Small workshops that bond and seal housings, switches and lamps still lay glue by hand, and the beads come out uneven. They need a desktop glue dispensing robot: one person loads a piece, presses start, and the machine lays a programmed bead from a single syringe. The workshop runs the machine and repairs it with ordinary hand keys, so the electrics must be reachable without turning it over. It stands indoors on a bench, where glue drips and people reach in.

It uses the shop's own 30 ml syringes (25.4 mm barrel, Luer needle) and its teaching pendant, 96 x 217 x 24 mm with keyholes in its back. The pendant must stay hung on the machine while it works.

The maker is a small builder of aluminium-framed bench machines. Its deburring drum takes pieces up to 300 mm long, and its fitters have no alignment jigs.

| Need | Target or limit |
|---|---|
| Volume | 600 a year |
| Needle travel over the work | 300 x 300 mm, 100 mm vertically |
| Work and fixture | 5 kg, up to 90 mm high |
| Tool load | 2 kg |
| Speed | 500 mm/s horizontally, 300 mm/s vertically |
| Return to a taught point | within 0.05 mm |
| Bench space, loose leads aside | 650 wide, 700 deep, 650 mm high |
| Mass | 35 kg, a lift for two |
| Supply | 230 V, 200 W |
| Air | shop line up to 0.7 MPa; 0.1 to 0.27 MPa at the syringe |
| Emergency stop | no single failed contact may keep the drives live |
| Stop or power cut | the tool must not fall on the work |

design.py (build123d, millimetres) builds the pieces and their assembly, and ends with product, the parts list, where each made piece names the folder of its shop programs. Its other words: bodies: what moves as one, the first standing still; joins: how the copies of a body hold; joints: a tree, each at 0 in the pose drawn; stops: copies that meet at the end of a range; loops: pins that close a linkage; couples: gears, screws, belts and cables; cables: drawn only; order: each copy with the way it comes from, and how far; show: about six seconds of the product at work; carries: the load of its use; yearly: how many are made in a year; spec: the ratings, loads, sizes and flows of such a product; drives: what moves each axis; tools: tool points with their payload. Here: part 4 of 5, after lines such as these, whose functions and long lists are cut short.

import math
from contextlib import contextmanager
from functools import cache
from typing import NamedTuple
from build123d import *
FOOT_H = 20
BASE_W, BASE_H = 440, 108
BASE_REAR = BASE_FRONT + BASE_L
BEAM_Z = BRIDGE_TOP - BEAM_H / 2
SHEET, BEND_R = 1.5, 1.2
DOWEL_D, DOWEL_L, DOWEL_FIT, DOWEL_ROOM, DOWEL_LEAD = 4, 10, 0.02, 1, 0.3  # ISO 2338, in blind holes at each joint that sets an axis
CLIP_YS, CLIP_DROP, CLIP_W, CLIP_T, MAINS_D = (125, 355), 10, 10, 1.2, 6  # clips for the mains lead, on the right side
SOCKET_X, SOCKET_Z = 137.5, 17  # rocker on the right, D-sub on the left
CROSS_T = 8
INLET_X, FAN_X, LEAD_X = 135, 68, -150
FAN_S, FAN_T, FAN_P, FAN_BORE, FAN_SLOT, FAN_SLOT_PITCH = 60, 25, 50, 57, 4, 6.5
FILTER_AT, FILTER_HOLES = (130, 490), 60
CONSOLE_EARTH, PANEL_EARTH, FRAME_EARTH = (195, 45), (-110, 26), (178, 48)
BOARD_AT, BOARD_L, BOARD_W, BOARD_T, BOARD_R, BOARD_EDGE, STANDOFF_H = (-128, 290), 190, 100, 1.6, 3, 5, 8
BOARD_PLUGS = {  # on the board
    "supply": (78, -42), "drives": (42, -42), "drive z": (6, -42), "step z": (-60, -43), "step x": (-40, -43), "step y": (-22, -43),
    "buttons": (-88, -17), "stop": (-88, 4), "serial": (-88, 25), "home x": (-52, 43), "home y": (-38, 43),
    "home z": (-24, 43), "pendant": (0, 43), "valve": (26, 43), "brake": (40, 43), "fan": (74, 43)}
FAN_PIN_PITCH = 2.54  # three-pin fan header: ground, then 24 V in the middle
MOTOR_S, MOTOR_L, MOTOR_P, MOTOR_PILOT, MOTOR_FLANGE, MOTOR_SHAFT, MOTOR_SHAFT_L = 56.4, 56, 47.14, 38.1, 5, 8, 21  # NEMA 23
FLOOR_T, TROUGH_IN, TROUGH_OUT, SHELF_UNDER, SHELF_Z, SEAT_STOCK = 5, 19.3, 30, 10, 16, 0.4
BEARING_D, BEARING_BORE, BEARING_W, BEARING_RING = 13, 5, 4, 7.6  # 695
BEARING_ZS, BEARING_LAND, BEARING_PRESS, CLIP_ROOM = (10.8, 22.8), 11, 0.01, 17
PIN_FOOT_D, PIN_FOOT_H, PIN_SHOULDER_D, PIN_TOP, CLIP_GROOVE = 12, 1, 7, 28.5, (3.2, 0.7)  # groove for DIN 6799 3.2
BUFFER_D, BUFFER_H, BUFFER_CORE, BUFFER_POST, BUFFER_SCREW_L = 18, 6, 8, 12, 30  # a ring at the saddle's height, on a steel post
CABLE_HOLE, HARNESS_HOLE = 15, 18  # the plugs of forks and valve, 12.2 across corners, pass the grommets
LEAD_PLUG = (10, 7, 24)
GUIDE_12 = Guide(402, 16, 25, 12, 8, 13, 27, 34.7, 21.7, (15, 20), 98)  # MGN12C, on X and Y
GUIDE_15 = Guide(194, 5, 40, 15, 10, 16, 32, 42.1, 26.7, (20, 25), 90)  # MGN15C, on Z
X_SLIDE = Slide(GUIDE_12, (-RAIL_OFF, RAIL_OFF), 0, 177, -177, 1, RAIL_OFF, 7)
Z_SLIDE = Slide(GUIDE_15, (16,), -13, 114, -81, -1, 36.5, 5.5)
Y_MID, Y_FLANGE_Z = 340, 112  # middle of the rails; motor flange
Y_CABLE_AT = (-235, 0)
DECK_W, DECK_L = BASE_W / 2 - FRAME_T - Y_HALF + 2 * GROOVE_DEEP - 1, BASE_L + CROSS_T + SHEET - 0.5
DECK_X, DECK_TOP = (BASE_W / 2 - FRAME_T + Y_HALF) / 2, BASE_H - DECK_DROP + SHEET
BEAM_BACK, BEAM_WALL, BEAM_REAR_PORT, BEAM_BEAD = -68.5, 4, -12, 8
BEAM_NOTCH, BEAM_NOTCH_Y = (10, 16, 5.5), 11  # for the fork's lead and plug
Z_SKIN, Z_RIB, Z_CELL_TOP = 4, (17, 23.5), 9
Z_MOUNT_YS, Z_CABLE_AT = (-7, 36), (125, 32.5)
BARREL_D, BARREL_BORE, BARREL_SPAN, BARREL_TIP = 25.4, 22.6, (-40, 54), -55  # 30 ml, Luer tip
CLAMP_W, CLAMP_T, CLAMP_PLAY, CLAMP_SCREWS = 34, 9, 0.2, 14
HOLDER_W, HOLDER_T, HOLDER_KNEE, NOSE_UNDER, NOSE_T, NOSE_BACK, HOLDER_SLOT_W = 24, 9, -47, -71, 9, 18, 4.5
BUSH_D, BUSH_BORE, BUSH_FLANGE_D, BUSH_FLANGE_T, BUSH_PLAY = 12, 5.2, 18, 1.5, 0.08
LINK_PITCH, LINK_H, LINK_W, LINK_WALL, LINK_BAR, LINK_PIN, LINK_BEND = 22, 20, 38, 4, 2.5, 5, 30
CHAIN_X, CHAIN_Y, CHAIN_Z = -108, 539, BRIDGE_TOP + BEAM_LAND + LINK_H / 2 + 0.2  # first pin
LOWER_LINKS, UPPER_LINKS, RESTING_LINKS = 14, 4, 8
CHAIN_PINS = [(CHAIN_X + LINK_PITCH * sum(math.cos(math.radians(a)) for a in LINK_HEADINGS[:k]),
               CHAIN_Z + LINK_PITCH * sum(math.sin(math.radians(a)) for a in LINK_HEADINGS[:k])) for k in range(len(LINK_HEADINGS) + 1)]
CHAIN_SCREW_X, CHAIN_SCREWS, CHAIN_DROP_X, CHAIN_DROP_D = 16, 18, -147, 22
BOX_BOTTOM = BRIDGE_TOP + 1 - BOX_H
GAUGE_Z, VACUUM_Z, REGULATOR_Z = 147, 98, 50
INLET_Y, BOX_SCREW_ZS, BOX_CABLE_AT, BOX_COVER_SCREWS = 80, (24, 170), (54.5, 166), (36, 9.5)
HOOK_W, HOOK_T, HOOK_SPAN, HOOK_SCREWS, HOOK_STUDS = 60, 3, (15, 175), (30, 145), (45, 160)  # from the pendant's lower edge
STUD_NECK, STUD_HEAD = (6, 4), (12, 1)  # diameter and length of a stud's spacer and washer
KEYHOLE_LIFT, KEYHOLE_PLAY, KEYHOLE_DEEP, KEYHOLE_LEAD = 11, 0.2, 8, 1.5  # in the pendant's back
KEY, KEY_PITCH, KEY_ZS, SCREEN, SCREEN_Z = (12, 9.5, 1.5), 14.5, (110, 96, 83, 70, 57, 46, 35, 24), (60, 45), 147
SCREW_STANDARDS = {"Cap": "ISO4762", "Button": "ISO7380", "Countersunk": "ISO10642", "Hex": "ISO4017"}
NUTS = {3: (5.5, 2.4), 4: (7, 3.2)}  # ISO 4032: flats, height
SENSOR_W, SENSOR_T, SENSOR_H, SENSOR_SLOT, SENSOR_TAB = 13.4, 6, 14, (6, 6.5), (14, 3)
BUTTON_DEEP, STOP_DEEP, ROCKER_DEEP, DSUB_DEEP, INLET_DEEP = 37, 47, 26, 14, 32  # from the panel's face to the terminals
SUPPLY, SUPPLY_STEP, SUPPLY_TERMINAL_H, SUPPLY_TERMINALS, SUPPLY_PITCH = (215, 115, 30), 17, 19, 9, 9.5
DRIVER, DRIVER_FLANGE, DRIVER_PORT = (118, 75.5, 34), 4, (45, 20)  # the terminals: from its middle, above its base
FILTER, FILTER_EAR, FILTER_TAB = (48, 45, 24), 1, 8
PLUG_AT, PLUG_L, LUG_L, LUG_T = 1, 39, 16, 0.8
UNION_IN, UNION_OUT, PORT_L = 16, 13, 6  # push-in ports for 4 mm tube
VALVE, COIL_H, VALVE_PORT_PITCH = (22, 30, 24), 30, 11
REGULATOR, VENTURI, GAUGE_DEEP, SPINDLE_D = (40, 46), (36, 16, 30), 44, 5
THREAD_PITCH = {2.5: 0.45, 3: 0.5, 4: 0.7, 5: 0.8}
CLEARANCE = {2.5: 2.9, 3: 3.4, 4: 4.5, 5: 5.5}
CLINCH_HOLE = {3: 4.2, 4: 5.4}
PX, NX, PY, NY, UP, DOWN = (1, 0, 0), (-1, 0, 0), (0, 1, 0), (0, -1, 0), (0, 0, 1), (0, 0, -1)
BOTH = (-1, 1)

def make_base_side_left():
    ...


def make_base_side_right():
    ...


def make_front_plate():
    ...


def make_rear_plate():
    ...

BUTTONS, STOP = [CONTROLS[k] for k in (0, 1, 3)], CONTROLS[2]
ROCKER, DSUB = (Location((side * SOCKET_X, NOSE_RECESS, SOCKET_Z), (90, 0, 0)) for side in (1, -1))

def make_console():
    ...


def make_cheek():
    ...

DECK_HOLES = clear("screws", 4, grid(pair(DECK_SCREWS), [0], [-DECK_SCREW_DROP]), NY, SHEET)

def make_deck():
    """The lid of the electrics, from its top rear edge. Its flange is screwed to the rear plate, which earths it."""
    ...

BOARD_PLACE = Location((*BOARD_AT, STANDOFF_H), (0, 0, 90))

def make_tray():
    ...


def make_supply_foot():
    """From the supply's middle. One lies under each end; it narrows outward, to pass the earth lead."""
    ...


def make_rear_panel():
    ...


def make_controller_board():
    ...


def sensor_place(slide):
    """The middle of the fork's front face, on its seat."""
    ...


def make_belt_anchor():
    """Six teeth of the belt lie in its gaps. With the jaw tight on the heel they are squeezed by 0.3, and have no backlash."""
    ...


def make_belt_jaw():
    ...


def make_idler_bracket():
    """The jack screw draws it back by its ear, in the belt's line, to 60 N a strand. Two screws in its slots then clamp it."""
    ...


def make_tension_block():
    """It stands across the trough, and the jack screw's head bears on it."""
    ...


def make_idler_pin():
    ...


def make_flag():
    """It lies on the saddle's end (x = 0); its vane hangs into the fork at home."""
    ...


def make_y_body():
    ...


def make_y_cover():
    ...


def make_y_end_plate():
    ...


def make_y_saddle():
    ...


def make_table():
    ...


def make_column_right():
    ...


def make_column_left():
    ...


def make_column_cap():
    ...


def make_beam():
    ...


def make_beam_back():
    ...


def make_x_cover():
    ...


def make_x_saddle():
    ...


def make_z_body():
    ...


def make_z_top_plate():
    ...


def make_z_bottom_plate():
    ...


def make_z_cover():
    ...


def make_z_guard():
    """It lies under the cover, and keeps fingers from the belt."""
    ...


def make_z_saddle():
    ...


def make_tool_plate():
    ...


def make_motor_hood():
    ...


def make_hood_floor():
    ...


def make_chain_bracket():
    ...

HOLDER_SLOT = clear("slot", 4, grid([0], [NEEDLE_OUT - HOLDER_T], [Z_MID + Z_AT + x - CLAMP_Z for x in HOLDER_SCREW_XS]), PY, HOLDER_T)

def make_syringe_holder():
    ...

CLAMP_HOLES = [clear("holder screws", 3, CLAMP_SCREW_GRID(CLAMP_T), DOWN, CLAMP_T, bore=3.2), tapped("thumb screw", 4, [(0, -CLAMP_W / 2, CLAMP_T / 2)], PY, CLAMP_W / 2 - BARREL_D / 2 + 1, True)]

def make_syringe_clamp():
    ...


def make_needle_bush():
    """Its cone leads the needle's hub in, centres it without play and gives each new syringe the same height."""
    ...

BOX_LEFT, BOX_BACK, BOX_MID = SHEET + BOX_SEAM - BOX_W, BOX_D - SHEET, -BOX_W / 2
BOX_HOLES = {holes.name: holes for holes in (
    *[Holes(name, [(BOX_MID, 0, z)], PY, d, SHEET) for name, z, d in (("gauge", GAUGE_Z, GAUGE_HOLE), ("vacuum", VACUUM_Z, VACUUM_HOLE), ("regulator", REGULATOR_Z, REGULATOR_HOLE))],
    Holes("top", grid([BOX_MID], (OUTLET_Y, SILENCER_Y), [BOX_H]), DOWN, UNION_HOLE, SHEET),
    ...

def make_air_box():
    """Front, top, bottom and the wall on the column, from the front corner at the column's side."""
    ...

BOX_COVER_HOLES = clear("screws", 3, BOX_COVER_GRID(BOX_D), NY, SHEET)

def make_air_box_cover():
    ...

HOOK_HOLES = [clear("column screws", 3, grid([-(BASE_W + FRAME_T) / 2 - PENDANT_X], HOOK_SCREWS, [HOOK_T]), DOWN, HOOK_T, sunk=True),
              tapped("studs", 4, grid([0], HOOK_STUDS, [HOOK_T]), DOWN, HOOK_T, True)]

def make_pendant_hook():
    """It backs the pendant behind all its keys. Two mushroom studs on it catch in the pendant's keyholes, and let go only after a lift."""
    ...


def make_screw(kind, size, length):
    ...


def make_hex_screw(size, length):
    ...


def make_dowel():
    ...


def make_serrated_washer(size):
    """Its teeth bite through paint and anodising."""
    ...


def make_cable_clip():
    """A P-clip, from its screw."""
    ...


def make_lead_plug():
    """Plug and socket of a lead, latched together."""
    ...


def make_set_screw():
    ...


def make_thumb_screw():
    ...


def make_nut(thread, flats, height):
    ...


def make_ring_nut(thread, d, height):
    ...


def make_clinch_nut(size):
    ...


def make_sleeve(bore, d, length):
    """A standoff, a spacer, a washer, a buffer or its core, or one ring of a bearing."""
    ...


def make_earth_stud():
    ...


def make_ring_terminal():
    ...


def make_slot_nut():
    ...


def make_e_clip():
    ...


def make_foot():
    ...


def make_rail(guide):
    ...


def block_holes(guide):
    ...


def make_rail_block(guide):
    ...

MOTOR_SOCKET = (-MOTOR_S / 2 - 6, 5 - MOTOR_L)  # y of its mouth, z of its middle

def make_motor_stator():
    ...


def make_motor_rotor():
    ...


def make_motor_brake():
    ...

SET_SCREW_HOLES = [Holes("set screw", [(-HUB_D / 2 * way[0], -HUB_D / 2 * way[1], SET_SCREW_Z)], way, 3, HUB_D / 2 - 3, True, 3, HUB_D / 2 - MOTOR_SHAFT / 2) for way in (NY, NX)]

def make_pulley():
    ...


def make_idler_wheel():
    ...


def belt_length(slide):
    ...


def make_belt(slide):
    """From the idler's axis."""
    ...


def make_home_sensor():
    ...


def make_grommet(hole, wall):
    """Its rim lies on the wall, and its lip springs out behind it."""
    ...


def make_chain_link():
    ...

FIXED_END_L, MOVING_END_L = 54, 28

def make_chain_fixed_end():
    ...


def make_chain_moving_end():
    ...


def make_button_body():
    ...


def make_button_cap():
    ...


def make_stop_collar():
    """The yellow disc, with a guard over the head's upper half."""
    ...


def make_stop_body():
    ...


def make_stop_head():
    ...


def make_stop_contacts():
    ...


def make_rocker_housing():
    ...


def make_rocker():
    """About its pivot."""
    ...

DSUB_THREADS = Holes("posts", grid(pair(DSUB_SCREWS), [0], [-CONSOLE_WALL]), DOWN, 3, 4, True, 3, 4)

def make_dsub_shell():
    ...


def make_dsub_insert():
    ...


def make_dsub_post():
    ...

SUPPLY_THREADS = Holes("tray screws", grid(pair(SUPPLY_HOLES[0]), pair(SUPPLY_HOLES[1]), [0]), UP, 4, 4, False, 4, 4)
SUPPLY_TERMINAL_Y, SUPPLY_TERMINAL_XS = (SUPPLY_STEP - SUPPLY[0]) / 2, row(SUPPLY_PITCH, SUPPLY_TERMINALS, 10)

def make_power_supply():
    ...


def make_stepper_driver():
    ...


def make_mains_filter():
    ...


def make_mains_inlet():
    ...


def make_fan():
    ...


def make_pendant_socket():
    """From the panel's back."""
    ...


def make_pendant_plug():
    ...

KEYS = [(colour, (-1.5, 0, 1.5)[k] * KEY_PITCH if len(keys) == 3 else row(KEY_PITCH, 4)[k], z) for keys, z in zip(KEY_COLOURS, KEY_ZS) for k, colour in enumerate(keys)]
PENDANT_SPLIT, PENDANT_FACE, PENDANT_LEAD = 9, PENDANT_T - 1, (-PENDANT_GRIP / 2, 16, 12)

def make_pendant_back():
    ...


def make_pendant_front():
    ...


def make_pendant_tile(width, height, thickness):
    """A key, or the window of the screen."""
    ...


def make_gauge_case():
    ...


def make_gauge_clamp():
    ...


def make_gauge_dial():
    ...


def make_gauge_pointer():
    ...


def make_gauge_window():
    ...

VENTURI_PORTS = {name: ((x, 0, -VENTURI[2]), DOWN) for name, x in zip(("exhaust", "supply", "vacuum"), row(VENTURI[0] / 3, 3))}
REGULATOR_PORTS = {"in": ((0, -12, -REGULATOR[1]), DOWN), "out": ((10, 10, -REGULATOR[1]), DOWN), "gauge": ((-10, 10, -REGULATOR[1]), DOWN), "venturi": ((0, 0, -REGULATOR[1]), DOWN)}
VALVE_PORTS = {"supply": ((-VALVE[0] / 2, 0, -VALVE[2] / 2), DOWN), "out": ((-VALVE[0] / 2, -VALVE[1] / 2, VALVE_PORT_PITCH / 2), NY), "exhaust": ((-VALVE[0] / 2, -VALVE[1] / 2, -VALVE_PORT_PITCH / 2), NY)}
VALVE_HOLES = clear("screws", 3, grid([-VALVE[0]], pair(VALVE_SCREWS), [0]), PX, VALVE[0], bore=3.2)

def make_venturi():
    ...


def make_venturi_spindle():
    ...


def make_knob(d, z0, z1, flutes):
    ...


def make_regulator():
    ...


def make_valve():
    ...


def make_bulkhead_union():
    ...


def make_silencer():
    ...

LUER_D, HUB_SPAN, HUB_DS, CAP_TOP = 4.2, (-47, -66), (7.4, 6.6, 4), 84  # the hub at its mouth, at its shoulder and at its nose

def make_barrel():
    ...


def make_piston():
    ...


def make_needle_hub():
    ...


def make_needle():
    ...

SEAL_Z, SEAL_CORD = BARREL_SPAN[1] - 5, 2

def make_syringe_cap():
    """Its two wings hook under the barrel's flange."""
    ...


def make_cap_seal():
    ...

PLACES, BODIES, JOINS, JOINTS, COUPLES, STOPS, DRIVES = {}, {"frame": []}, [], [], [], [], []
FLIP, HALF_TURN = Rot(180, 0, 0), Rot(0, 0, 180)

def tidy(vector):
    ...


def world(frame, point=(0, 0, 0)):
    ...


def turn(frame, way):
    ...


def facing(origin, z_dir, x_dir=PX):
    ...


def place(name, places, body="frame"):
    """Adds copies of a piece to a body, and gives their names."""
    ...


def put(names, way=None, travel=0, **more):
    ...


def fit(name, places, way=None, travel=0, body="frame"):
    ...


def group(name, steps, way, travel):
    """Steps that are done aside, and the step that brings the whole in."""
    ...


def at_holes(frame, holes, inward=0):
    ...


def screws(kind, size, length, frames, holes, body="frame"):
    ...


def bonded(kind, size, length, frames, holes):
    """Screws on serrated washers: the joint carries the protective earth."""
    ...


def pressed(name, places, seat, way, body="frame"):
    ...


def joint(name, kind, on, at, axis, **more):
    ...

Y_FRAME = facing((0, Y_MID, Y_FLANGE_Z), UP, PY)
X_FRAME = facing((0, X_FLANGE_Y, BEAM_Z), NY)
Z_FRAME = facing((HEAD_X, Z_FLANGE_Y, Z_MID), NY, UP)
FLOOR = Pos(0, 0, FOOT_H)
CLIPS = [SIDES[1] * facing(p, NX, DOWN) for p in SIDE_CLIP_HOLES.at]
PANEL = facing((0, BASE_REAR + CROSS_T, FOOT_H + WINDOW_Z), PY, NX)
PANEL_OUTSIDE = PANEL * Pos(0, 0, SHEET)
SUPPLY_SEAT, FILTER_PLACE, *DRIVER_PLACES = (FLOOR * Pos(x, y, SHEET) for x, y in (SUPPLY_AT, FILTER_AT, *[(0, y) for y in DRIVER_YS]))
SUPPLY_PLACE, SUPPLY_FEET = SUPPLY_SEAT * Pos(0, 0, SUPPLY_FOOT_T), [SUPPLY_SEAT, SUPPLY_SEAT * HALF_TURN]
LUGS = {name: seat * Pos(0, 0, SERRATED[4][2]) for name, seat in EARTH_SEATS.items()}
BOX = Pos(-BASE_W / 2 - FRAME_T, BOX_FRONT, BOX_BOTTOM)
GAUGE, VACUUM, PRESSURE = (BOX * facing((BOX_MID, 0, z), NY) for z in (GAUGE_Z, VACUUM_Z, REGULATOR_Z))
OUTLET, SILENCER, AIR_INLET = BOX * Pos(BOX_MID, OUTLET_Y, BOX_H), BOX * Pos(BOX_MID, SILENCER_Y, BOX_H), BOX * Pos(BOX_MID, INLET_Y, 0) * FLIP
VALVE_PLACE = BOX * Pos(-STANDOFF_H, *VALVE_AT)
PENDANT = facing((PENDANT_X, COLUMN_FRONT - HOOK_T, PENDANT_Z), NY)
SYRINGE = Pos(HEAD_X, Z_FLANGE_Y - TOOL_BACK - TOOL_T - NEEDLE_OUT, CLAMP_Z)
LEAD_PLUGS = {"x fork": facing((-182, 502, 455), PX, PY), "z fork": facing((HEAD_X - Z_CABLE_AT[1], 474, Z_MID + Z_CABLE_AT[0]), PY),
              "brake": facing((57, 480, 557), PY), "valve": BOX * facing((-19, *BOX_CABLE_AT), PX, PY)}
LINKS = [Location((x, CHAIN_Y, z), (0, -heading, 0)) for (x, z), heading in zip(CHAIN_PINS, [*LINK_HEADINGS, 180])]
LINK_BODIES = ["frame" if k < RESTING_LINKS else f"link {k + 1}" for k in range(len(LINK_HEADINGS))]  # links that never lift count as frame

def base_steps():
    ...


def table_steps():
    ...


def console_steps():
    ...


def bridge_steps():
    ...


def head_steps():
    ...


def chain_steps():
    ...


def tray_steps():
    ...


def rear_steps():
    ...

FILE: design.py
def deck_steps():
    """The decks go in late, so that every lead is plugged and every fuse is changed from above."""
    decks = [FLOOR * Pos(side * DECK_X, BASE_REAR + CROSS_T + SHEET, DECK_TOP) for side in BOTH]
    return [fit("Deck", decks, PY, DECK_L + 5), *bonded("Button", 4, 10, decks, DECK_HOLES)]


def air_steps():
    box, inside = "Air box-1", lambda at: at * Pos(0, 0, -SHEET) * FLIP
    steps = [fit("Air box", BOX), pressed("Clinch nut M3", at_holes(BOX, BOX_HOLES["cover"]), box, NY), pressed("Standoff", [at * FLIP for at in at_holes(BOX, BOX_HOLES["valve"])], box, PX),
             put(place("Regulator", PRESSURE) + place("Regulator knob", PRESSURE, "pressure knob"), PY, 45), fit("Regulator nut", PRESSURE, NY, 45),
             put(place("Venturi", VACUUM) + place("Venturi spindle", VACUUM, "vacuum knob"), PY, 20), fit("Venturi nut", VACUUM, NY, 20), pressed("Venturi knob", VACUUM, "Venturi spindle-1", NY, "vacuum knob"),
             put([*place("Gauge case", GAUGE), *place("Gauge dial", GAUGE), *place("Gauge pointer", GAUGE * Rot(0, 0, 235)), *place("Gauge window", GAUGE)], NY, 50),
             fit("Gauge clamp", GAUGE, PY, 45), fit("Gauge nut", GAUGE * Pos(0, 0, -25.5) * FLIP, PY, 22),
             fit("Valve", VALVE_PLACE, NX, 70), screws("Cap", 3, 25, VALVE_PLACE, VALVE_HOLES)]
    joint("pressure knob", "hinge", "frame", world(PRESSURE, (0, 0, 16)), NY, holds_by=["Regulator-1", "Regulator knob-1"])
    joint("vacuum knob", "hinge", "frame", VACUUM.position, NY, holds_by=["Venturi-1", "Venturi spindle-1"])
    JOINS.extend([["Gauge window-1", "Gauge case-1", "press"], ["Gauge pointer-1", "Gauge dial-1", "press"], ["Gauge dial-1", "Gauge case-1", "press"]])
    for name, at, nut in (("Bulkhead union", OUTLET, "Union nut"), ("Silencer", SILENCER, "Silencer nut"), ("Bulkhead union", AIR_INLET, "Union nut")):
        steps += [fit(name, at, turn(at, UP), 20), fit(nut, inside(at), turn(at, DOWN), 16)]
    return [*group("air box", steps, NX, 20), screws("Button", 4, 6, BOX, BOX_HOLES["column"]),
            pressed("Grommet", at_holes(BOX, BOX_HOLES["cable"]), "Column left-1", NX), fit("Lead plug", LEAD_PLUGS["valve"], PY, 70), fit("Air box cover", BOX, NX, 80), screws("Button", 3, 6, BOX, BOX_COVER_HOLES)]


def syringe_steps():
    thumb = lambda z, r: fit("Thumb screw", SYRINGE * facing((0, -r - 8, z), NY), NY, 12, "head")
    on_head = lambda *names: [copy for name in names for copy in place(name, SYRINGE, "head")]
    return [fit("Syringe holder", SYRINGE, NY, 10, "head"), screws("Button", 4, 16, SYRINGE, HOLDER_SLOT, "head"),
            fit("Needle bush", SYRINGE * Pos(0, 0, NOSE_UNDER + NOSE_T), UP, 15, "head"), thumb(NOSE_UNDER + NOSE_T / 2, (BUSH_D - BUSH_PLAY) / 2),
            fit("Syringe clamp", SYRINGE, UP, 10, "head"), screws("Cap", 3, 12, SYRINGE, CLAMP_HOLES[0], "head"),
            put(on_head("Barrel", "Piston", "Needle hub", "Needle", "Syringe cap") + place("Cap seal", SYRINGE * Pos(0, 0, SEAL_Z), "head"), UP, 95), thumb(CLAMP_T / 2, BARREL_D / 2)]


KEY_NAMES = {"W": "White key", "=": "Wide key", "N": "Brown key", "O": "Orange key", "B": "Blue key", "R": "Red key"}


def pendant_steps():
    hook, studs = PENDANT * Pos(0, 0, -HOOK_T), [PENDANT * Pos(0, y) for y in HOOK_STUDS]
    parts = [("Pendant back", PENDANT), ("Pendant front", PENDANT), ("Pendant screen", PENDANT * Pos(0, SCREEN_Z, PENDANT_FACE)),
             *[(KEY_NAMES[colour], PENDANT * Pos(x, z, PENDANT_FACE)) for colour, x, z in KEYS]]
    on_studs = lambda name, z: fit(name, [stud * Pos(0, 0, z) for stud in studs], NY, 10)
    # It stays hung while the robot homes and works; lifted by hand to its stop, it is drawn forward off its studs.
    top = KEYHOLE_LIFT + KEYHOLE_PLAY
    joint("pendant", "slide", "frame", studs[1].position, UP, range=[0, top], holds_by="hand")
    STOPS.extend({"joint": "pendant", "at": at, "between": ["Pendant back-1", stud]} for at, stud in ((0, "Stud spacer-2"), (top, "Stud washer-2")))
    return [fit("Pendant hook", hook, NY, 10), screws("Countersunk", 3, 8, hook, HOOK_HOLES[0]),
            on_studs("Stud spacer", 0), on_studs("Stud washer", STUD_NECK[1]), on_studs("Button screw M4x8", STUD_NECK[1] + STUD_HEAD[1]),
            put([copy for name, at in parts for copy in place(name, at, "pendant")], path=[[0, 0, KEYHOLE_LIFT], [0, -30, 0]])]


ORDER = [*base_steps(), *table_steps(), *console_steps(), *tray_steps(), *bridge_steps(), *head_steps(), *chain_steps(), *rear_steps(), *air_steps(), *deck_steps(), *syringe_steps(), *pendant_steps()]


# ================================================================ cables and air tubes
def bent(d, corners, body="frame"):
    """Straight runs between corners, joined by arcs of three and a half diameters."""
    points = [Vector(c) for c in corners]
    ways = [(b - a).normalized() for a, b in zip(points, points[1:])]
    through = [(points[0], ways[0])]
    for p, a, b in zip(points[1:], ways, ways[1:]):
        back = 3.5 * d * math.tan(math.radians(a.get_angle(b)) / 2)
        through += [(p - a * back, a), (p + b * back, b)]
    return [[body, tidy(p), tidy(way)] for p, way in [*through, (points[-1], ways[-1])]]


def flowing(first, points, last, body="frame"):
    """A free loop through points; first and last are its directions at the ends."""
    points = [Vector(p) for p in points]
    ways = [Vector(first), *[(b - p).normalized() + (p - a).normalized() for a, p, b in zip(points, points[1:], points[2:])], Vector(last)]
    return [[body, tidy(p), tidy(way.normalized())] for p, way in zip(points, ways)]


def cable(d, through, finish="black rubber"):
    return {"d": d, "finish": finish, "through": through}


def lead(d, *corners, finish="black rubber"):
    return cable(d, bent(d, corners), finish)


def port(frame, at_and_way):
    at, way = at_and_way
    return world(frame, Vector(at) + Vector(way) * PORT_L), turn(frame, way)


def tube(start, end, *between):
    return cable(4, flowing(start[1], [start[0], *[world(BOX, p) for p in between], end[0]], -end[1]), "clear")


def to_board(name, z, shift=0, along=0):
    """Down on to a plug of the board, from the height z. shift and along lead from its middle to a pin, across and along the board."""
    top = world(FLOOR * BOARD_PLACE, (BOARD_PLUGS[name][0] + along, BOARD_PLUGS[name][1] + shift, BOARD_T))
    return [(top.X, top.Y, z), tuple(top)]


def to_driver(k, x, z, out=22):
    """Down into a terminal of a driver, from the height z."""
    end = world(DRIVER_PLACES[k], (x, -DRIVER_PORT[0], DRIVER_PORT[1]))
    return [(x, end.Y - out, z), (x, end.Y - out, end.Z), tuple(end)]


def to_supply(k, z):
    end = world(SUPPLY_PLACE, (SUPPLY_TERMINAL_XS[k], SUPPLY_TERMINAL_Y, SUPPLY_TERMINAL_H))
    return [(end.X, end.Y, z), tuple(end)]


def up_column(x, y, z):
    """From inside the base at the height z, level into the left column, where the lead turns up."""
    return [(x, y, z), (-BASE_W / 2 - 17, y, z)]


def along_chain(y):
    return [[body, tidy(world(link, (LINK_PITCH / 2, y, 0))), tidy(turn(link, PX))] for link, body in zip(LINKS, LINK_BODIES)]


def to_head(d, start, column_y, beam_z, lane, end):
    """From the base, up the column, along the beam, through the chain and into the hood."""
    y, out = CHAIN_Y + lane, world(LINKS[-1], (LINK_H / 2, lane, 0))
    rise = bent(d, [*start, (-BASE_W / 2 - 17, column_y, beam_z), (-195, column_y, beam_z), (CHAIN_DROP_X - 3, y, beam_z), (CHAIN_DROP_X - 3, y, CHAIN_Z), (CHAIN_X - 10, y, CHAIN_Z)])
    return cable(d, rise + along_chain(lane) + bent(d, [out, *end], "carriage"))


def through_plug(name, way):
    """The two ends of a lead's plug, in the order of the lead."""
    return [world(LEAD_PLUGS[name], (0, 0, side * way * LEAD_PLUG[2] / 2)) for side in BOTH]


def from_lug(name, z=None):
    """Out of a ring terminal, and up to the height z."""
    start, turning = (world(LUGS[name], (LUG_L + run, 0, 2)) for run in (0, 13))
    return [start, turning] + ([(turning.X, turning.Y, z)] if z else [])


def earth_lead(*corners):
    return lead(2.5, *corners, finish="#9ab92a plastic")


def behind_control(at, deep, run):
    return [world(FLOOR * at, (0, 0, -z)) for z in (deep, deep + run)]


X_SOCKET, Y_SOCKET = (world(frame, (X_SLIDE.motor_x + MOTOR_SOCKET[0], 0, MOTOR_SOCKET[1])) for frame in (X_FRAME, Y_FRAME))
Z_SOCKET = world(Z_FRAME, (Z_SLIDE.motor_x, Z_SLIDE.belt_y - MOTOR_SOCKET[0] - 2.5, -MOTOR_L))
SENSOR_LEAD = tuple(world(sensor_place(X_SLIDE), (-SENSOR_T / 2, -SENSOR_W / 2, 5)))
Z_SENSOR_HOLE = world(Z_FRAME, (*Z_CABLE_AT, SHELF_Z + 9))
Z_SENSOR = world(Z_FRAME * sensor_place(Z_SLIDE), (-SENSOR_T, -5, 9))
CHAIN_TOP, DUCT_X = CHAIN_PINS[-1][1], -BASE_W / 2 - 17
PLUG_END, AIR_LANE = world(PANEL, (-LEAD_X, 0, PLUG_AT + PLUG_L)), -10
CLIPPED = [world(clip, (CLIP_DROP, run, MAINS_D / 2 + CLIP_T)) for clip, run in zip(CLIPS, (-40, 30))]
PENDANT_D, COIL_AT, COIL_R = 9, (-40, 780), 95  # the pendant's lead is 1.8 m long; two turns of it lie on the bench behind the base
COIL = [(COIL_AT[0] - COIL_R * math.cos(k * math.pi / 4), COIL_AT[1] + COIL_R * math.sin(k * math.pi / 4), PENDANT_D / 2 + 1.2 * (k + 1)) for k in range(15)]

CABLES = [
    # mains and earth
    lead(5, world(PANEL_OUTSIDE, (-INLET_X, 3, -INLET_DEEP)), (INLET_X, FILTER_AT[1] + 15, 71), world(FILTER_PLACE, (3, 15, FILTER[2]))),
    lead(MAINS_D, world(FILTER_PLACE, (0, -15, FILTER[2] + FILTER_TAB)), (130, 475, CLIPPED[1].Z), *CLIPPED[::-1], (146, 100, 40), world(FLOOR * ROCKER, (8.5, 3, -ROCKER_DEEP))),
    lead(MAINS_D, world(FLOOR * ROCKER, (1.5, 3, -ROCKER_DEEP)), (139, 115, 40), (163, 165, 74), *to_supply(8, 74)),
    earth_lead(world(PANEL_OUTSIDE, (-INLET_X, 7, -INLET_DEEP)), (INLET_X, 530, 75), (155, 530, 75), (155, 533, 52), *from_lug("tray to inlet")[::-1]),
    earth_lead(*from_lug("tray to supply", 56), *to_supply(6, 56)),
    earth_lead(*from_lug("tray to console", 62), (166, CONSOLE_EARTH[1], 62), *from_lug("console")[::-1]),
    earth_lead(*from_lug("tray to panel", 62), *from_lug("panel")[::-1]),
    earth_lead(*from_lug("tray to frame", 97), *from_lug("frame")[::-1]),
    # 24 V to the board, and from its relay to the drivers
    lead(6.5, *to_supply(1, 102)[::-1], *to_board("supply", 102)),
    lead(4, *to_board("drives", 88)[::-1], *to_driver(2, 4, 88), finish="red plastic"),
    lead(4, *to_driver(2, 14, 74)[::-1], *to_driver(1, 4, 74), finish="red plastic"),
    lead(4, *to_board("drive z", 88)[::-1], *to_driver(0, 4, 88), finish="red plastic"),
    *[lead(4, *to_board(f"step {name}", z)[::-1], *to_driver(k, -32, z), finish="grey plastic") for k, (name, z) in enumerate(zip("zxy", (72, 80, 72)))],
    # motors, brake, sensors and valve
    lead(5, *to_driver(2, 32, 84)[::-1], (0, 420, 84), (0, 455, Y_SOCKET.Z), Y_SOCKET),
    lead(5, *to_driver(1, 32, 95)[::-1], (-130, 440, 95), *up_column(-165, 497, 66), (DUCT_X, 497, 412), (-205, 497, 412), (-150, 520, 412), (90, X_SOCKET.Y, BEAM_Z), X_SOCKET),
    to_head(5, [*to_driver(0, 32, 108)[::-1], (-55, 250, 108), (-110, 470, 108), *up_column(-160, 519, 66)], 519, 418, 4, [(58, CHAIN_Y + 4, CHAIN_TOP), (58, 505, 549.5), Z_SOCKET]),
    to_head(3, [*to_board("brake", 72)[::-1], *up_column(-171, 514, 72)], 514, 430, -1,
            [(57, CHAIN_Y - 1, CHAIN_TOP), (57, 507, 557), *through_plug("brake", -1), (57, 452, 557), (63, 452, 514), (62, 498, 514), (78, 498, 514)]),
    to_head(3, [*to_board("home z", 84)[::-1], *up_column(-177, 510, 78)], 510, 436, -5,
            [(53, CHAIN_Y - 5, CHAIN_TOP), (53, 499, Z_SENSOR_HOLE.Z), *through_plug("z fork", -1), Z_SENSOR_HOLE, Z_SENSOR]),
    lead(3, *to_board("home x", 104)[::-1], *up_column(-181, 502, 72), (DUCT_X, 502, BEAM_Z), (-155, 502, BEAM_Z), (-155, 502, 455), *through_plug("x fork", -1)[:1], (-201, 502, 455),
         *[world(X_FRAME, (5 - BASE_W / 2, BEAM_NOTCH_Y, z)) for z in (-10.5, SENSOR_LEAD[2])], world(X_FRAME, SENSOR_LEAD)),
    lead(3, *to_board("home y", 96)[::-1], *[world(Y_FRAME, (*Y_CABLE_AT, z)) for z in (96 - Y_FLANGE_Z, SENSOR_LEAD[2])], world(Y_FRAME, SENSOR_LEAD)),
    lead(3, *to_board("valve", 78)[::-1], *up_column(-174, 506, 74), *[(x, y, BOX_BOTTOM + BOX_CABLE_AT[1]) for x, y in ((DUCT_X, 506), (-296, 506), (-296, 539.5), (-269, 539.5))],
         world(VALVE_PLACE, (-VALVE[0] / 2, 0, VALVE[2] / 2 + COIL_H))),
    # controls, ports and fan
    lead(3, *behind_control(BUTTONS[0], BUTTON_DEEP, 8), (-20, 48, 55), (-50, 48, 55), (-70, 100, 60), *to_board("buttons", 60, 5)),
    *[lead(3, *behind_control(at, BUTTON_DEEP, 8), (at.position.X, 95, z), (-70, 105, z), *to_board("buttons", z, shift)) for at, z, shift in ((BUTTONS[1], 82, 0), (BUTTONS[2], 88, -5))],
    lead(4, *behind_control(STOP, STOP_DEEP, 14), (90, 95, 64), (-80, 95, 66), *to_board("stop", 66), finish="yellow plastic"),
    lead(4, world(FLOOR * DSUB, (0, 0, -DSUB_DEEP)), (-SOCKET_X, 110, FOOT_H + SOCKET_Z), (-153, 170, 62), *to_board("serial", 62), finish="grey plastic"),
    lead(4, world(PANEL, (-LEAD_X, 0, -12)), (LEAD_X, 535, 68), (LEAD_X, 490, 52), (LEAD_X, 400, 64), *to_board("pendant", 64), finish="grey plastic"),
    *[lead(1.6, world(PANEL, (-FAN_X + FAN_S / 2 - 0.2, off, -FAN_T / 2)), (15, 560.5, 68 + off), (-60, 555, 56 + off), (-140, 420, 56 + off), *to_board("fan", 56 + off, along=pin), finish=f"{colour} plastic")
      for colour, off, pin in (("red", 1.25, 0), ("black", -1.25, -FAN_PIN_PITCH))],
    cable(PENDANT_D, flowing(NX, [world(PENDANT, PENDANT_LEAD)], NX, "pendant")[:1]
          + flowing((-1, 0.8, -0.3), [(-296, 456, 134), (-314, 495, 137), (-295, 555, 152), (-235, 590, 159), (-200, 606, 138), (-184, 632, 85), (-165, 690, 28), *COIL, (-108, 680, 44), (-143, 652, 63), PLUG_END], NY)),
    # air
    tube((world(AIR_INLET, (0, 0, -UNION_IN)), Vector(UP)), port(PRESSURE, REGULATOR_PORTS["in"])),
    tube(port(PRESSURE, REGULATOR_PORTS["out"]), port(VALVE_PLACE, VALVE_PORTS["supply"])),
    tube(port(PRESSURE, REGULATOR_PORTS["gauge"]), (world(GAUGE, (0, 0, -GAUGE_DEEP)), Vector(PY)), (-42, 88, 104)),
    tube(port(PRESSURE, REGULATOR_PORTS["venturi"]), port(VACUUM, VENTURI_PORTS["supply"]), (BOX_MID, 74, (REGULATOR_Z + VACUUM_Z) / 2)),
    tube(port(VALVE_PLACE, VALVE_PORTS["exhaust"]), port(VACUUM, VENTURI_PORTS["vacuum"])),
    tube(port(VACUUM, VENTURI_PORTS["exhaust"]), (world(SILENCER, (0, 0, -UNION_IN)), Vector(DOWN)), (-54, 62, 128)),
    tube(port(VALVE_PLACE, VALVE_PORTS["out"]), (world(OUTLET, (0, 0, -UNION_IN)), Vector(DOWN)), (-19, 42, 142)),
    cable(4, flowing(UP, [world(OUTLET, (0, 0, UNION_OUT)), (-283, 490, 525), (-266, 512, 555), (-240, 540, 566), (-190, 552, 546), (-135, 537, 507), (CHAIN_X + 2, CHAIN_Y + AIR_LANE, CHAIN_Z)], PX) + along_chain(AIR_LANE)
          + flowing(NX, [world(LINKS[-1], (MOVING_END_L, AIR_LANE, 0)), (30, 528, 577), (-8, 520, 565), (-25, 498, 528), (-33, 465, 486), (-33, 430, 458), (-24, 402, 454)], (0.5, -0.85, 0.2), "carriage")
          + flowing((0.85, -0.45, 0.05), [(38, 355, 474), (72, 345, 459), world(SYRINGE, (0, 0, CAP_TOP))], DOWN, "head"), "#e8e8e4 plastic")]


def copies(name, piece):
    return [at * piece for at in PLACES[name]]


if __name__ == "__main__":
    assembly = Compound(children=[
        *copies("Front plate", make_front_plate()),  # Front plate
        *copies("Base side left", make_base_side_left()),  # Base side left
        *copies("Base side right", make_base_side_right()),  # Base side right
        *copies("Y body", make_y_body()),  # Y body
        *copies("Deck", make_deck()),  # Deck
        *copies("Slot nut", make_slot_nut()),  # Slot nut
        *copies("Rear plate", make_rear_plate()),  # Rear plate
        *copies("Dowel", make_dowel()),  # Dowel
        *copies("Serrated washer M4", make_serrated_washer(4)),  # Serrated washer M4
        *copies("Serrated washer M5", make_serrated_washer(5)),  # Serrated washer M5
        *copies("Cable clip", make_cable_clip()),  # Cable clip
        *copies("Deep grommet", make_grommet(HARNESS_HOLE, CROSS_T)),  # Deep grommet
        *copies("Lead plug", make_lead_plug()),  # Lead plug
        *copies("Grommet", make_grommet(CABLE_HOLE, FLOOR_T)),  # Grommet
        *copies("Rail block 12", make_rail_block(GUIDE_12)),  # Rail block 12
        *copies("Rail 12", make_rail(GUIDE_12)),  # Rail 12
        *copies("Motor stator", make_motor_stator()),  # Motor stator
        *copies("Motor rotor", make_motor_rotor()),  # Motor rotor
        *copies("Pulley", make_pulley()),  # Pulley
        *copies("Set screw M3x3", make_set_screw()),  # Set screw M3x3
        *copies("Idler wheel", make_idler_wheel()),  # Idler wheel
        *copies("Bearing outer ring", make_sleeve(BEARING_RING + 0.06, BEARING_D, BEARING_W)),  # Bearing outer ring
        *copies("Bearing inner ring", make_sleeve(BEARING_BORE, BEARING_RING, BEARING_W)),  # Bearing inner ring
        *copies("Idler bracket", make_idler_bracket()),  # Idler bracket
        *copies("Tension block", make_tension_block()),  # Tension block
        *copies("Idler pin", make_idler_pin()),  # Idler pin
        *copies("Bearing spacer", make_sleeve(BEARING_BORE + 0.1, PIN_SHOULDER_D, BEARING_ZS[1] - BEARING_ZS[0] - BEARING_W)),  # Bearing spacer
        *copies("E-clip", make_e_clip()),  # E-clip
        *copies("Belt 768", make_belt(X_SLIDE)),  # Belt 768
        *copies("Belt anchor", make_belt_anchor()),  # Belt anchor
        *copies("Buffer", make_sleeve(BUFFER_CORE, BUFFER_D, BUFFER_H)),  # Buffer
        *copies("Belt jaw", make_belt_jaw()),  # Belt jaw
        *copies("Home sensor", make_home_sensor()),  # Home sensor
        *copies("Buffer core", make_sleeve(CLEARANCE[5], BUFFER_CORE, BUFFER_H)),  # Buffer core
        *copies("Buffer post 13", make_sleeve(CLEARANCE[5], BUFFER_POST, GUIDE_12.total)),  # Buffer post 13
        *copies("Buffer post 16", make_sleeve(CLEARANCE[5], BUFFER_POST, GUIDE_15.total)),  # Buffer post 16
        *copies("Y saddle", make_y_saddle()),  # Y saddle
        *copies("Flag", make_flag()),  # Flag
        *copies("Y end plate", make_y_end_plate()),  # Y end plate
        *copies("Y cover", make_y_cover()),  # Y cover
        *copies("Table", make_table()),  # Table
        *copies("Console", make_console()),  # Console
        *copies("Earth stud", make_earth_stud()),  # Earth stud
        *copies("Ring terminal", make_ring_terminal()),  # Ring terminal
        *copies("Nut M4", make_nut(4, *NUTS[4])),  # Nut M4
        *copies("Button body", make_button_body()),  # Button body
        *copies("Button cap", make_button_cap()),  # Button cap
        *copies("Button nut", make_nut(19, 22, 3)),  # Button nut
        *copies("Rocker housing", make_rocker_housing()),  # Rocker housing
        *copies("Stop collar", make_stop_collar()),  # Stop collar
        *copies("Stop body", make_stop_body()),  # Stop body
        *copies("Stop head", make_stop_head()),  # Stop head
        *copies("Stop nut", make_ring_nut(22, 29, 6)),  # Stop nut
        *copies("Stop contacts", make_stop_contacts()),  # Stop contacts
        *copies("Rocker", make_rocker()),  # Rocker
        *copies("Serial socket shell", make_dsub_shell()),  # Serial socket shell
        *copies("Serial socket insert", make_dsub_insert()),  # Serial socket insert
        *copies("Serial socket post", make_dsub_post()),  # Serial socket post
        *copies("Cheek", make_cheek()),  # Cheek
        *copies("Column left", make_column_left()),  # Column left
        *copies("Column cap", make_column_cap()),  # Column cap
        *copies("Column right", make_column_right()),  # Column right
        *copies("Beam", make_beam()),  # Beam
        *copies("X saddle", make_x_saddle()),  # X saddle
        *copies("X cover", make_x_cover()),  # X cover
        *copies("Motor hood", make_motor_hood()),  # Motor hood
        *copies("Harness grommet", make_grommet(HARNESS_HOLE, BEAM_WALL)),  # Harness grommet
        *copies("Hood floor", make_hood_floor()),  # Hood floor
        *copies("Chain bracket", make_chain_bracket()),  # Chain bracket
        *copies("Z body", make_z_body()),  # Z body
        *copies("Long grommet", make_grommet(CABLE_HOLE, SHELF_Z - Z_CELL_TOP)),  # Long grommet
        *copies("Rail block 15", make_rail_block(GUIDE_15)),  # Rail block 15
        *copies("Rail 15", make_rail(GUIDE_15)),  # Rail 15
        *copies("Brake motor stator", make_motor_stator()),  # Brake motor stator
        *copies("Brake motor rotor", make_motor_rotor()),  # Brake motor rotor
        *copies("Brake", make_motor_brake()),  # Brake
        *copies("Belt 450", make_belt(Z_SLIDE)),  # Belt 450
        *copies("Z saddle", make_z_saddle()),  # Z saddle
        *copies("Z top plate", make_z_top_plate()),  # Z top plate
        *copies("Z bottom plate", make_z_bottom_plate()),  # Z bottom plate
        *copies("Z guard", make_z_guard()),  # Z guard
        *copies("Z cover", make_z_cover()),  # Z cover
        *copies("Tool plate", make_tool_plate()),  # Tool plate
        *copies("Chain fixed end", make_chain_fixed_end()),  # Chain fixed end
        *copies("Chain moving end", make_chain_moving_end()),  # Chain moving end

        *copies("Chain link", make_chain_link()),  # Chain link
        *copies("Tray", make_tray()),  # Tray
        *copies("Clinch nut M4", make_clinch_nut(4)),  # Clinch nut M4
        *copies("Standoff", make_sleeve(3, CLINCH_HOLE[3], STANDOFF_H)),  # Standoff
        *copies("Power supply", make_power_supply()),  # Power supply
        *copies("Supply foot", make_supply_foot()),  # Supply foot
        *copies("Stepper driver", make_stepper_driver()),  # Stepper driver
        *copies("Mains filter", make_mains_filter()),  # Mains filter
        *copies("Controller board", make_controller_board()),  # Controller board
        *copies("Foot", make_foot()),  # Foot
        *copies("Rear panel", make_rear_panel()),  # Rear panel
        *copies("Mains inlet", make_mains_inlet()),  # Mains inlet
        *copies("Nut M3", make_nut(3, *NUTS[3])),  # Nut M3
        *copies("Fan", make_fan()),  # Fan
        *copies("Pendant socket", make_pendant_socket()),  # Pendant socket
        *copies("Pendant socket nut", make_nut(16, 18, 2)),  # Pendant socket nut
        *copies("Pendant plug", make_pendant_plug()),  # Pendant plug
        *copies("Beam back", make_beam_back()),  # Beam back
        *copies("Air box", make_air_box()),  # Air box
        *copies("Clinch nut M3", make_clinch_nut(3)),  # Clinch nut M3
        *copies("Regulator", make_regulator()),  # Regulator
        *copies("Regulator knob", make_knob(27, 13, 40, 12)),  # Regulator knob
        *copies("Regulator nut", make_ring_nut(30, 36, 6)),  # Regulator nut
        *copies("Venturi", make_venturi()),  # Venturi
        *copies("Venturi spindle", make_venturi_spindle()),  # Venturi spindle
        *copies("Venturi nut", make_nut(10, 14, 3)),  # Venturi nut
        *copies("Venturi knob", make_knob(14, 9, 24, 10)),  # Venturi knob
        *copies("Gauge case", make_gauge_case()),  # Gauge case
        *copies("Gauge dial", make_gauge_dial()),  # Gauge dial
        *copies("Gauge pointer", make_gauge_pointer()),  # Gauge pointer
        *copies("Gauge window", make_gauge_window()),  # Gauge window
        *copies("Gauge clamp", make_gauge_clamp()),  # Gauge clamp
        *copies("Gauge nut", make_nut(9.6, 14, 3)),  # Gauge nut
        *copies("Valve", make_valve()),  # Valve
        *copies("Bulkhead union", make_bulkhead_union()),  # Bulkhead union
        *copies("Union nut", make_nut(12, 14, 4)),  # Union nut
        *copies("Silencer", make_silencer()),  # Silencer
        *copies("Silencer nut", make_nut(12, 14, 4)),  # Silencer nut
        *copies("Air box cover", make_air_box_cover()),  # Air box cover
        *copies("Syringe holder", make_syringe_holder()),  # Syringe holder
        *copies("Needle bush", make_needle_bush()),  # Needle bush
        *copies("Thumb screw", make_thumb_screw()),  # Thumb screw
        *copies("Syringe clamp", make_syringe_clamp()),  # Syringe clamp
        *copies("Barrel", make_barrel()),  # Barrel
        *copies("Piston", make_piston()),  # Piston
        *copies("Needle hub", make_needle_hub()),  # Needle hub
        *copies("Needle", make_needle()),  # Needle
        *copies("Syringe cap", make_syringe_cap()),  # Syringe cap
        *copies("Cap seal", make_cap_seal()),  # Cap seal
        *copies("Pendant hook", make_pendant_hook()),  # Pendant hook
        *copies("Stud spacer", make_sleeve(4.3, *STUD_NECK)),  # Stud spacer
        *copies("Stud washer", make_sleeve(4.3, *STUD_HEAD)),  # Stud washer
        *copies("Pendant back", make_pendant_back()),  # Pendant back
        *copies("Pendant front", make_pendant_front()),  # Pendant front
        *copies("Pendant screen", make_pendant_tile(*SCREEN, 0.4)),  # Pendant screen
        *copies("White key", make_pendant_tile(*KEY)),  # White key
        *copies("Wide key", make_pendant_tile(2 * KEY_PITCH - 7, *KEY[1:])),  # Wide key
        *copies("Brown key", make_pendant_tile(*KEY)),  # Brown key
        *copies("Blue key", make_pendant_tile(*KEY)),  # Blue key
        *copies("Orange key", make_pendant_tile(*KEY)),  # Orange key
        *copies("Red key", make_pendant_tile(*KEY)),  # Red key
        *copies("Button screw M2.5x8", make_screw("Button", 2.5, 8)),  # Button screw M2.5x8
        *copies("Button screw M2.5x10", make_screw("Button", 2.5, 10)),  # Button screw M2.5x10
        *copies("Button screw M3x5", make_screw("Button", 3, 5)),  # Button screw M3x5
        *copies("Button screw M3x6", make_screw("Button", 3, 6)),  # Button screw M3x6
        *copies("Button screw M3x8", make_screw("Button", 3, 8)),  # Button screw M3x8
        *copies("Button screw M3x12", make_screw("Button", 3, 12)),  # Button screw M3x12
        *copies("Button screw M4x5", make_screw("Button", 4, 5)),  # Button screw M4x5
        *copies("Button screw M4x6", make_screw("Button", 4, 6)),  # Button screw M4x6
        *copies("Button screw M4x8", make_screw("Button", 4, 8)),  # Button screw M4x8
        *copies("Button screw M4x10", make_screw("Button", 4, 10)),  # Button screw M4x10
        *copies("Button screw M4x16", make_screw("Button", 4, 16)),  # Button screw M4x16
        *copies("Button screw M4x30", make_screw("Button", 4, 30)),  # Button screw M4x30
        *copies("Button screw M5x10", make_screw("Button", 5, 10)),  # Button screw M5x10
        *copies("Button screw M5x20", make_screw("Button", 5, 20)),  # Button screw M5x20
        *copies("Button screw M5x30", make_screw("Button", 5, BUFFER_SCREW_L)),  # Button screw M5x30
        *copies("Cap screw M3x6", make_screw("Cap", 3, 6)),  # Cap screw M3x6
        *copies("Cap screw M3x8", make_screw("Cap", 3, 8)),  # Cap screw M3x8
        *copies("Cap screw M3x10", make_screw("Cap", 3, 10)),  # Cap screw M3x10
        *copies("Cap screw M3x12", make_screw("Cap", 3, 12)),  # Cap screw M3x12
        *copies("Cap screw M3x25", make_screw("Cap", 3, 25)),  # Cap screw M3x25
        *copies("Cap screw M4x8", make_screw("Cap", 4, 8)),  # Cap screw M4x8
        *copies("Cap screw M4x10", make_screw("Cap", 4, 10)),  # Cap screw M4x10
        *copies("Cap screw M4x12", make_screw("Cap", 4, 12)),  # Cap screw M4x12
        *copies("Cap screw M4x16", make_screw("Cap", 4, 16)),  # Cap screw M4x16
        *copies("Cap screw M4x20", make_screw("Cap", 4, 20)),  # Cap screw M4x20
        *copies("Cap screw M5x12", make_screw("Cap", 5, 12)),  # Cap screw M5x12
        *copies("Cap screw M5x16", make_screw("Cap", 5, 16)),  # Cap screw M5x16
        *copies("Cap screw M5x20", make_screw("Cap", 5, 20)),  # Cap screw M5x20
        *copies("Countersunk screw M3x8", make_screw("Countersunk", 3, 8)),  # Countersunk screw M3x8
        *copies("Countersunk screw M4x8", make_screw("Countersunk", 4, 8)),  # Countersunk screw M4x8
        *copies("Countersunk screw M4x16", make_screw("Countersunk", 4, 16)),  # Countersunk screw M4x16
        *copies("Hex screw M4x16", make_hex_screw(4, 16)),  # Hex screw M4x16
    ])


# ================================================================ product
def made(names, material, finish):
    return {name: {"folder": name.lower().replace(" ", "_"), "material": material, "finish": finish} for name in names}


def bought(what, parts):
    """The parts of one bought unit: material, finish, grams and threads of each."""
    return {name: {"bought": what, "material": material, "finish": finish, "grams": grams, **({"threads": threads} if threads else {})} for name, (material, finish, grams, *threads) in parts.items()}


def thread(male, d, pitch, z0, z1):
    return {"male": male, "d": d, "pitch": pitch, "from": [0, 0, z0], "to": [0, 0, z1]}


def threads_of(*groups):
    return [{"male": False, "d": h.thread, "pitch": THREAD_PITCH[h.thread], "from": tidy(p), "to": tidy(Vector(p) + Vector(h.way) * h.thread_depth)} for h in groups for p in h.at]


def chain_pose(links):
    """The chain's hinges when its bend has moved on by so many links."""
    bent_at = lambda k, shift: LINK_BEND if 0 <= k - LOWER_LINKS - shift < 180 // LINK_BEND else 0
    return {body: bent_at(k, links) - bent_at(k, 0) for k, body in enumerate(LINK_BODIES) if body != "frame" and k not in (LOWER_LINKS, len(LINK_BODIES) - 2)}


def bead(links, y, z, seconds):
    return {"move": {"x": 2 * LINK_PITCH * links, "y": y, "z": z, **chain_pose(links)}, "seconds": seconds, "steady": True}


ANODISED, STEEL, BLACK, NICKEL, BRASS = "#d9dadb anodised", "steel", "black plastic", "nickel", "brass"
PIECES = {
    **made(["Base side left", "Base side right", "Console", "Y body", "Y cover", "Y saddle", "Column left", "Column right", "Beam", "X cover", "X saddle", "Z body", "Z saddle", "Motor hood"], "aluminium 6063-T6", ANODISED),
    **made(["Front plate", "Rear plate", "Cheek", "Y end plate", "Table", "Z top plate", "Z bottom plate", "Tool plate", "Belt anchor", "Tension block", "Supply foot", "Syringe holder", "Syringe clamp"], "aluminium 6061-T6", ANODISED),
    **made(["Column cap", "Beam back", "Z cover", "Hood floor"], "aluminium 5052-H32", ANODISED),
    **made(["Deck"], "steel DC01", "#c9c9cc paint"),
    **made(["Z guard"], "steel DC01", "black paint"),
    **made(["Air box", "Air box cover"], "steel DC01", "#f1f1ef paint"),
    **made(["Tray", "Rear panel", "Idler bracket", "Belt jaw", "Flag", "Chain bracket", "Pendant hook"], "steel DC01", "zinc steel"),
    **made(["Idler pin"], "free-cutting steel 11SMnPb30", "blackened steel"),
    **made(["Needle bush"], "acetal (POM)", BLACK),
    **made(["Controller board"], "FR4", "green plastic"),
    **{name: {"bought": f"{SCREW_STANDARDS[name.split()[0]]} {name.split()[-1]}", "finish": NICKEL} for name in PLACES if name.split()[0] in SCREW_STANDARDS and " screw M" in name},
    **{name: {"bought": what} for name, what in {
        "Set screw M3x3": "ISO4026 M3x3", "Nut M3": "ISO4032 M3", "Nut M4": "ISO4032 M4", "Stud washer": "ISO7093 M4", "Dowel": f"ISO2338 {DOWEL_D}x{DOWEL_L}", "Clinch nut M3": "CLINCH M3", "Clinch nut M4": "CLINCH M4", "Standoff": "STANDOFF M3x8",
        "Earth stud": "STUD M4x12", "E-clip": "DIN6799 3.2", "Bearing outer ring": "BEARING 695", "Bearing inner ring": "BEARING 695"}.items()},
    **bought("T-slot nut for profile, slot 6, M5, drop-in with ball, steel", {"Slot nut": ("mild steel S235", "zinc steel", 6.4, thread(False, 5, 0.8, 0.9, -5))}),
    **bought("spacer sleeve 5.1 x 7 x 8", {"Bearing spacer": ("mild steel S235", "zinc steel", 1.1)}),
    **bought("spacer sleeve 5.5 x 12 x 13", {"Buffer post 13": ("mild steel S235", "zinc steel", 9.1)}),
    **bought("spacer sleeve 5.5 x 12 x 16", {"Buffer post 16": ("mild steel S235", "zinc steel", 11.2)}),
    **bought("spacer sleeve 4.3 x 6 x 4", {"Stud spacer": ("mild steel S235", "zinc steel", 0.4)}),
    **bought("serrated lock washer, outer teeth, for M4", {"Serrated washer M4": ("spring steel", "zinc steel", 0.14)}),
    **bought("serrated lock washer, outer teeth, for M5", {"Serrated washer M5": ("spring steel", "zinc steel", 0.26)}),
    **bought("nylon P-clip for a 6 mm cable, for M4", {"Cable clip": ("PA6", "white plastic", 0.6)}),
    **bought("latching wire-to-wire connector pair, keyed, 3 poles, 2.5 mm pitch, 3 A", {"Lead plug": ("PA6", BLACK, 1.4)}),
    **bought("knurled thumb screw M4 x 8, brass", {"Thumb screw": ("brass", BRASS, 3, thread(True, 4, 0.7, 0, -8))}),
    **bought("ring terminal M4, 1.5 mm2", {"Ring terminal": ("copper", "tin", 1)}),
    **bought("rubber foot 30 x 20 with steel washer, for M5", {"Foot": ("rubber", "black rubber", 15)}),
    **{name: entry for guide, grams in ((GUIDE_12, (260, 34)), (GUIDE_15, (200, 59))) for name, entry in bought(f"profile rail and carriage miniature {guide.width}, {guide.length} long, two blocks", {
        f"Rail {guide.width}": ("bearing steel 100Cr6", STEEL, grams[0]), f"Rail block {guide.width}": ("bearing steel 100Cr6", STEEL, grams[1], *threads_of(block_holes(guide)))}).items()},
    **bought("NEMA 23 stepper motor, 56 long, 1.2 N m, 2.8 A", {"Motor stator": ("electrical steel", "black paint", 520), "Motor rotor": ("steel C45", STEEL, 180)}),
    **bought("NEMA 23 stepper motor, 56 long, 1.2 N m, 2.8 A, with spring brake 1 N m, 24 V 5 W", {
        "Brake motor stator": ("electrical steel", "black paint", 520), "Brake motor rotor": ("steel C45", STEEL, 180), "Brake": ("mild steel S235", "zinc steel", 380)}),
    **bought("timing pulley HTD 3M, 20 teeth, 15 mm belt, bore 8", {"Pulley": ("aluminium 6061-T6", "aluminium", 12, *threads_of(*SET_SCREW_HOLES))}),
    **bought("toothed idler HTD 3M, 20 teeth, 15 mm belt, bore 13", {"Idler wheel": ("aluminium 6061-T6", "aluminium", 6)}),
    **{f"Belt {n}": {"bought": f"timing belt HTD 3M, {n} long, 15 wide", "material": "rubber", "finish": "black rubber", "grams": round(0.036 * n), "flexible": True} for n in map(belt_length, (X_SLIDE, Z_SLIDE))},
    **bought("optical fork sensor, 6 mm slot, 24 V NPN, with lead", {"Home sensor": ("PC", BLACK, 2)}),
    **bought("rubber grommet for a 15 mm hole, walls of 4 to 5", {"Grommet": ("rubber", "black rubber", 0.7)}),
    **bought("rubber grommet for a 15 mm hole, walls of 6 to 7", {"Long grommet": ("rubber", "black rubber", 0.8)}),
    **bought("rubber grommet for an 18 mm hole, walls of 7 to 8", {"Deep grommet": ("rubber", "black rubber", 1.1)}),
    **bought("rubber grommet for an 18 mm hole, walls of 3 to 4", {"Harness grommet": ("rubber", "black rubber", 0.7)}),
    **bought("polyurethane buffer ring 18 x 6, 90 Shore A, on a steel core, for M5", {"Buffer": ("TPU", "#c98a2b plastic", 1.5), "Buffer core": ("mild steel S235", "zinc steel", 1.2)}),
    **bought("cable chain 15 x 30, pitch 22, R42, with end brackets", {"Chain link": ("PA6-GF30", BLACK, 8), "Chain fixed end": ("PA6-GF30", BLACK, 14), "Chain moving end": ("PA6-GF30", BLACK, 7.5)}),
    **bought("stainless push switch for a 19 mm hole, 1 NO, 24 V 2 A", {
        "Button body": ("stainless steel 304", "chrome", 21.6, thread(True, 19, 1, -16, 0)), "Button cap": ("stainless steel 304", "chrome", 3.6), "Button nut": ("brass", NICKEL, 3.5, thread(False, 19, 1, 0, 3))}),
    **bought("low emergency stop switch for a 22 mm hole, latching, 2 NC, 24 V 3 A", {
        "Stop body": ("PA6", "#f5a800 plastic", 12, thread(True, 22, 1.5, -13, 0)), "Stop head": ("PA6", "#d0100c plastic", 9), "Stop nut": ("PA6", "grey plastic", 2, thread(False, 22, 1.5, 0, 6)), "Stop contacts": ("PA6", "grey plastic", 28)}),
    **bought("emergency stop collar 50 mm with half guard, for 22 mm", {"Stop collar": ("ABS", "#f5a800 plastic", 7)}),
    **bought("lit rocker switch 31 x 25, two poles, 250 V 16 A", {"Rocker housing": ("PA6", BLACK, 11.2), "Rocker": ("PC", "#c0120e plastic", 2.4)}),
    **bought("D-sub socket DE-9 with threaded inserts M3", {"Serial socket shell": ("mild steel S235", NICKEL, 4, *threads_of(DSUB_THREADS)), "Serial socket insert": ("PBT-GF30", "#1c4fb8 plastic", 4)}),
    **bought("D-sub jack post M3 x 6", {"Serial socket post": ("brass", NICKEL, 0.9, thread(True, 3, 0.5, 0, -6))}),
    **bought("enclosed power supply 230 V to 24 V, 200 W", {"Power supply": ("aluminium", "aluminium", 660, *threads_of(SUPPLY_THREADS))}),
    **bought("microstepping driver, 20 to 50 V, 4.2 A peak, with alarm output", {"Stepper driver": ("aluminium", "black paint", 230)}),
    **bought("mains filter 250 V 3 A, with tabs", {"Mains filter": ("mild steel S235", NICKEL, 75)}),
    **bought("IEC 60320 C14 inlet with fuse T2A, screwed, 250 V", {"Mains inlet": ("PA6", BLACK, 18)}),
    **bought("axial fan 60 x 60 x 25, 24 V 2 W, 38 m3/h", {"Fan": ("PBT-GF30", BLACK, 55)}),
    **bought("GX16 panel socket, 5 pins", {"Pendant socket": ("zinc", NICKEL, 10, thread(True, 16, 1, 0, 11.5)), "Pendant socket nut": ("brass", NICKEL, 1.4, thread(False, 16, 1, 0, 2))}),
    **bought("GX16 cable plug, 5 pins", {"Pendant plug": ("zinc", NICKEL, 20, thread(False, 16, 1, 3.5, 10.5))}),
    **bought("teach pendant with screen, 31 keys and keyholes in its back, 5 V, RS-232", {
        "Pendant back": ("ABS", "#d8480f plastic", 130), "Pendant front": ("ABS", "#2c2c30 plastic", 220), "Pendant screen": ("acrylic", "#38382e plastic", 1.3), "Wide key": ("silicone", "white plastic", 0.35),
        **{f"{name} key": ("silicone", f"{colour} plastic", 0.2) for name, colour in (("White", "white"), ("Brown", "#5a2e28"), ("Orange", "#d8480f"), ("Blue", "#2a86d8"), ("Red", "#b8101c"))}}),
    **bought("panel pressure gauge 40, 0 to 10 bar, with clamp and push-in port", {
        "Gauge case": ("mild steel S235", "chrome", 60, thread(True, 9.6, 0.907, -24, -36)), "Gauge dial": ("aluminium", "white paint", 4), "Gauge pointer": ("aluminium", "black paint", 0.1),
        "Gauge window": ("acrylic", "clear", 1.4), "Gauge clamp": ("mild steel S235", "zinc steel", 16), "Gauge nut": ("brass", BRASS, 2.4, thread(False, 9.6, 0.907, 0, 3))}),
    **bought("panel pressure regulator, 0.5 to 7 bar, with locking knob and push-in ports", {
        "Regulator": ("aluminium", "white paint", 170, thread(True, 30, 1.5, 0, 9)), "Regulator nut": ("acetal (POM)", "#0f5fdc plastic", 3, thread(False, 30, 1.5, 0, 6)), "Regulator knob": ("acetal (POM)", "#0f5fdc plastic", 12)}),
    **bought("panel vacuum venturi with self-locking needle valve and push-in ports", {
        "Venturi": ("aluminium", "aluminium", 30, thread(True, 10, 1, 0, 6)), "Venturi spindle": ("brass", BRASS, 4), "Venturi nut": ("brass", BRASS, 2.2, thread(False, 10, 1, 0, 3)), "Venturi knob": ("ABS", BLACK, 2.3)}),
    **bought("pneumatic solenoid valve 3/2, direct acting, 24 V 3 W, with push-in ports", {"Valve": ("aluminium", "black paint", 120)}),
    **bought("bulkhead push-in union M12, 4 mm tube", {"Bulkhead union": ("brass", NICKEL, 16, thread(True, 12, 1, 0, -10)), "Union nut": ("brass", NICKEL, 1.9, thread(False, 12, 1, 0, 4))}),
    **bought("bulkhead silencer M12, sintered bronze, 4 mm tube", {"Silencer": ("brass", BRASS, 16, thread(True, 12, 1, 0, -10)), "Silencer nut": ("brass", BRASS, 1.9, thread(False, 12, 1, 0, 4))}),
    **bought("dispensing syringe set 30 ml: barrel, piston, air cap and 20 gauge needle", {
        "Barrel": ("PP", "clear", 10), "Piston": ("HDPE", "white plastic", 1.3), "Needle hub": ("PP", "#3a1fa0 plastic", 0.45), "Needle": ("stainless steel 304", STEEL, 0.05),
        "Syringe cap": ("acetal (POM)", "#0d9038 plastic", 14), "Cap seal": ("rubber NBR", "black rubber", 0.25)})}

product = {
    "name": "Desktop glue dispensing robot",
    "yearly": 600,
    "pieces": PIECES,
    "bodies": BODIES,
    "joins": JOINS,
    "joints": JOINTS,
    "stops": STOPS,
    "couples": COUPLES,
    "loops": [{"between": [LINK_BODIES[-1], "carriage"], "at": tidy(LINKS[-1].position), "axis": PY}],
    "drives": DRIVES,
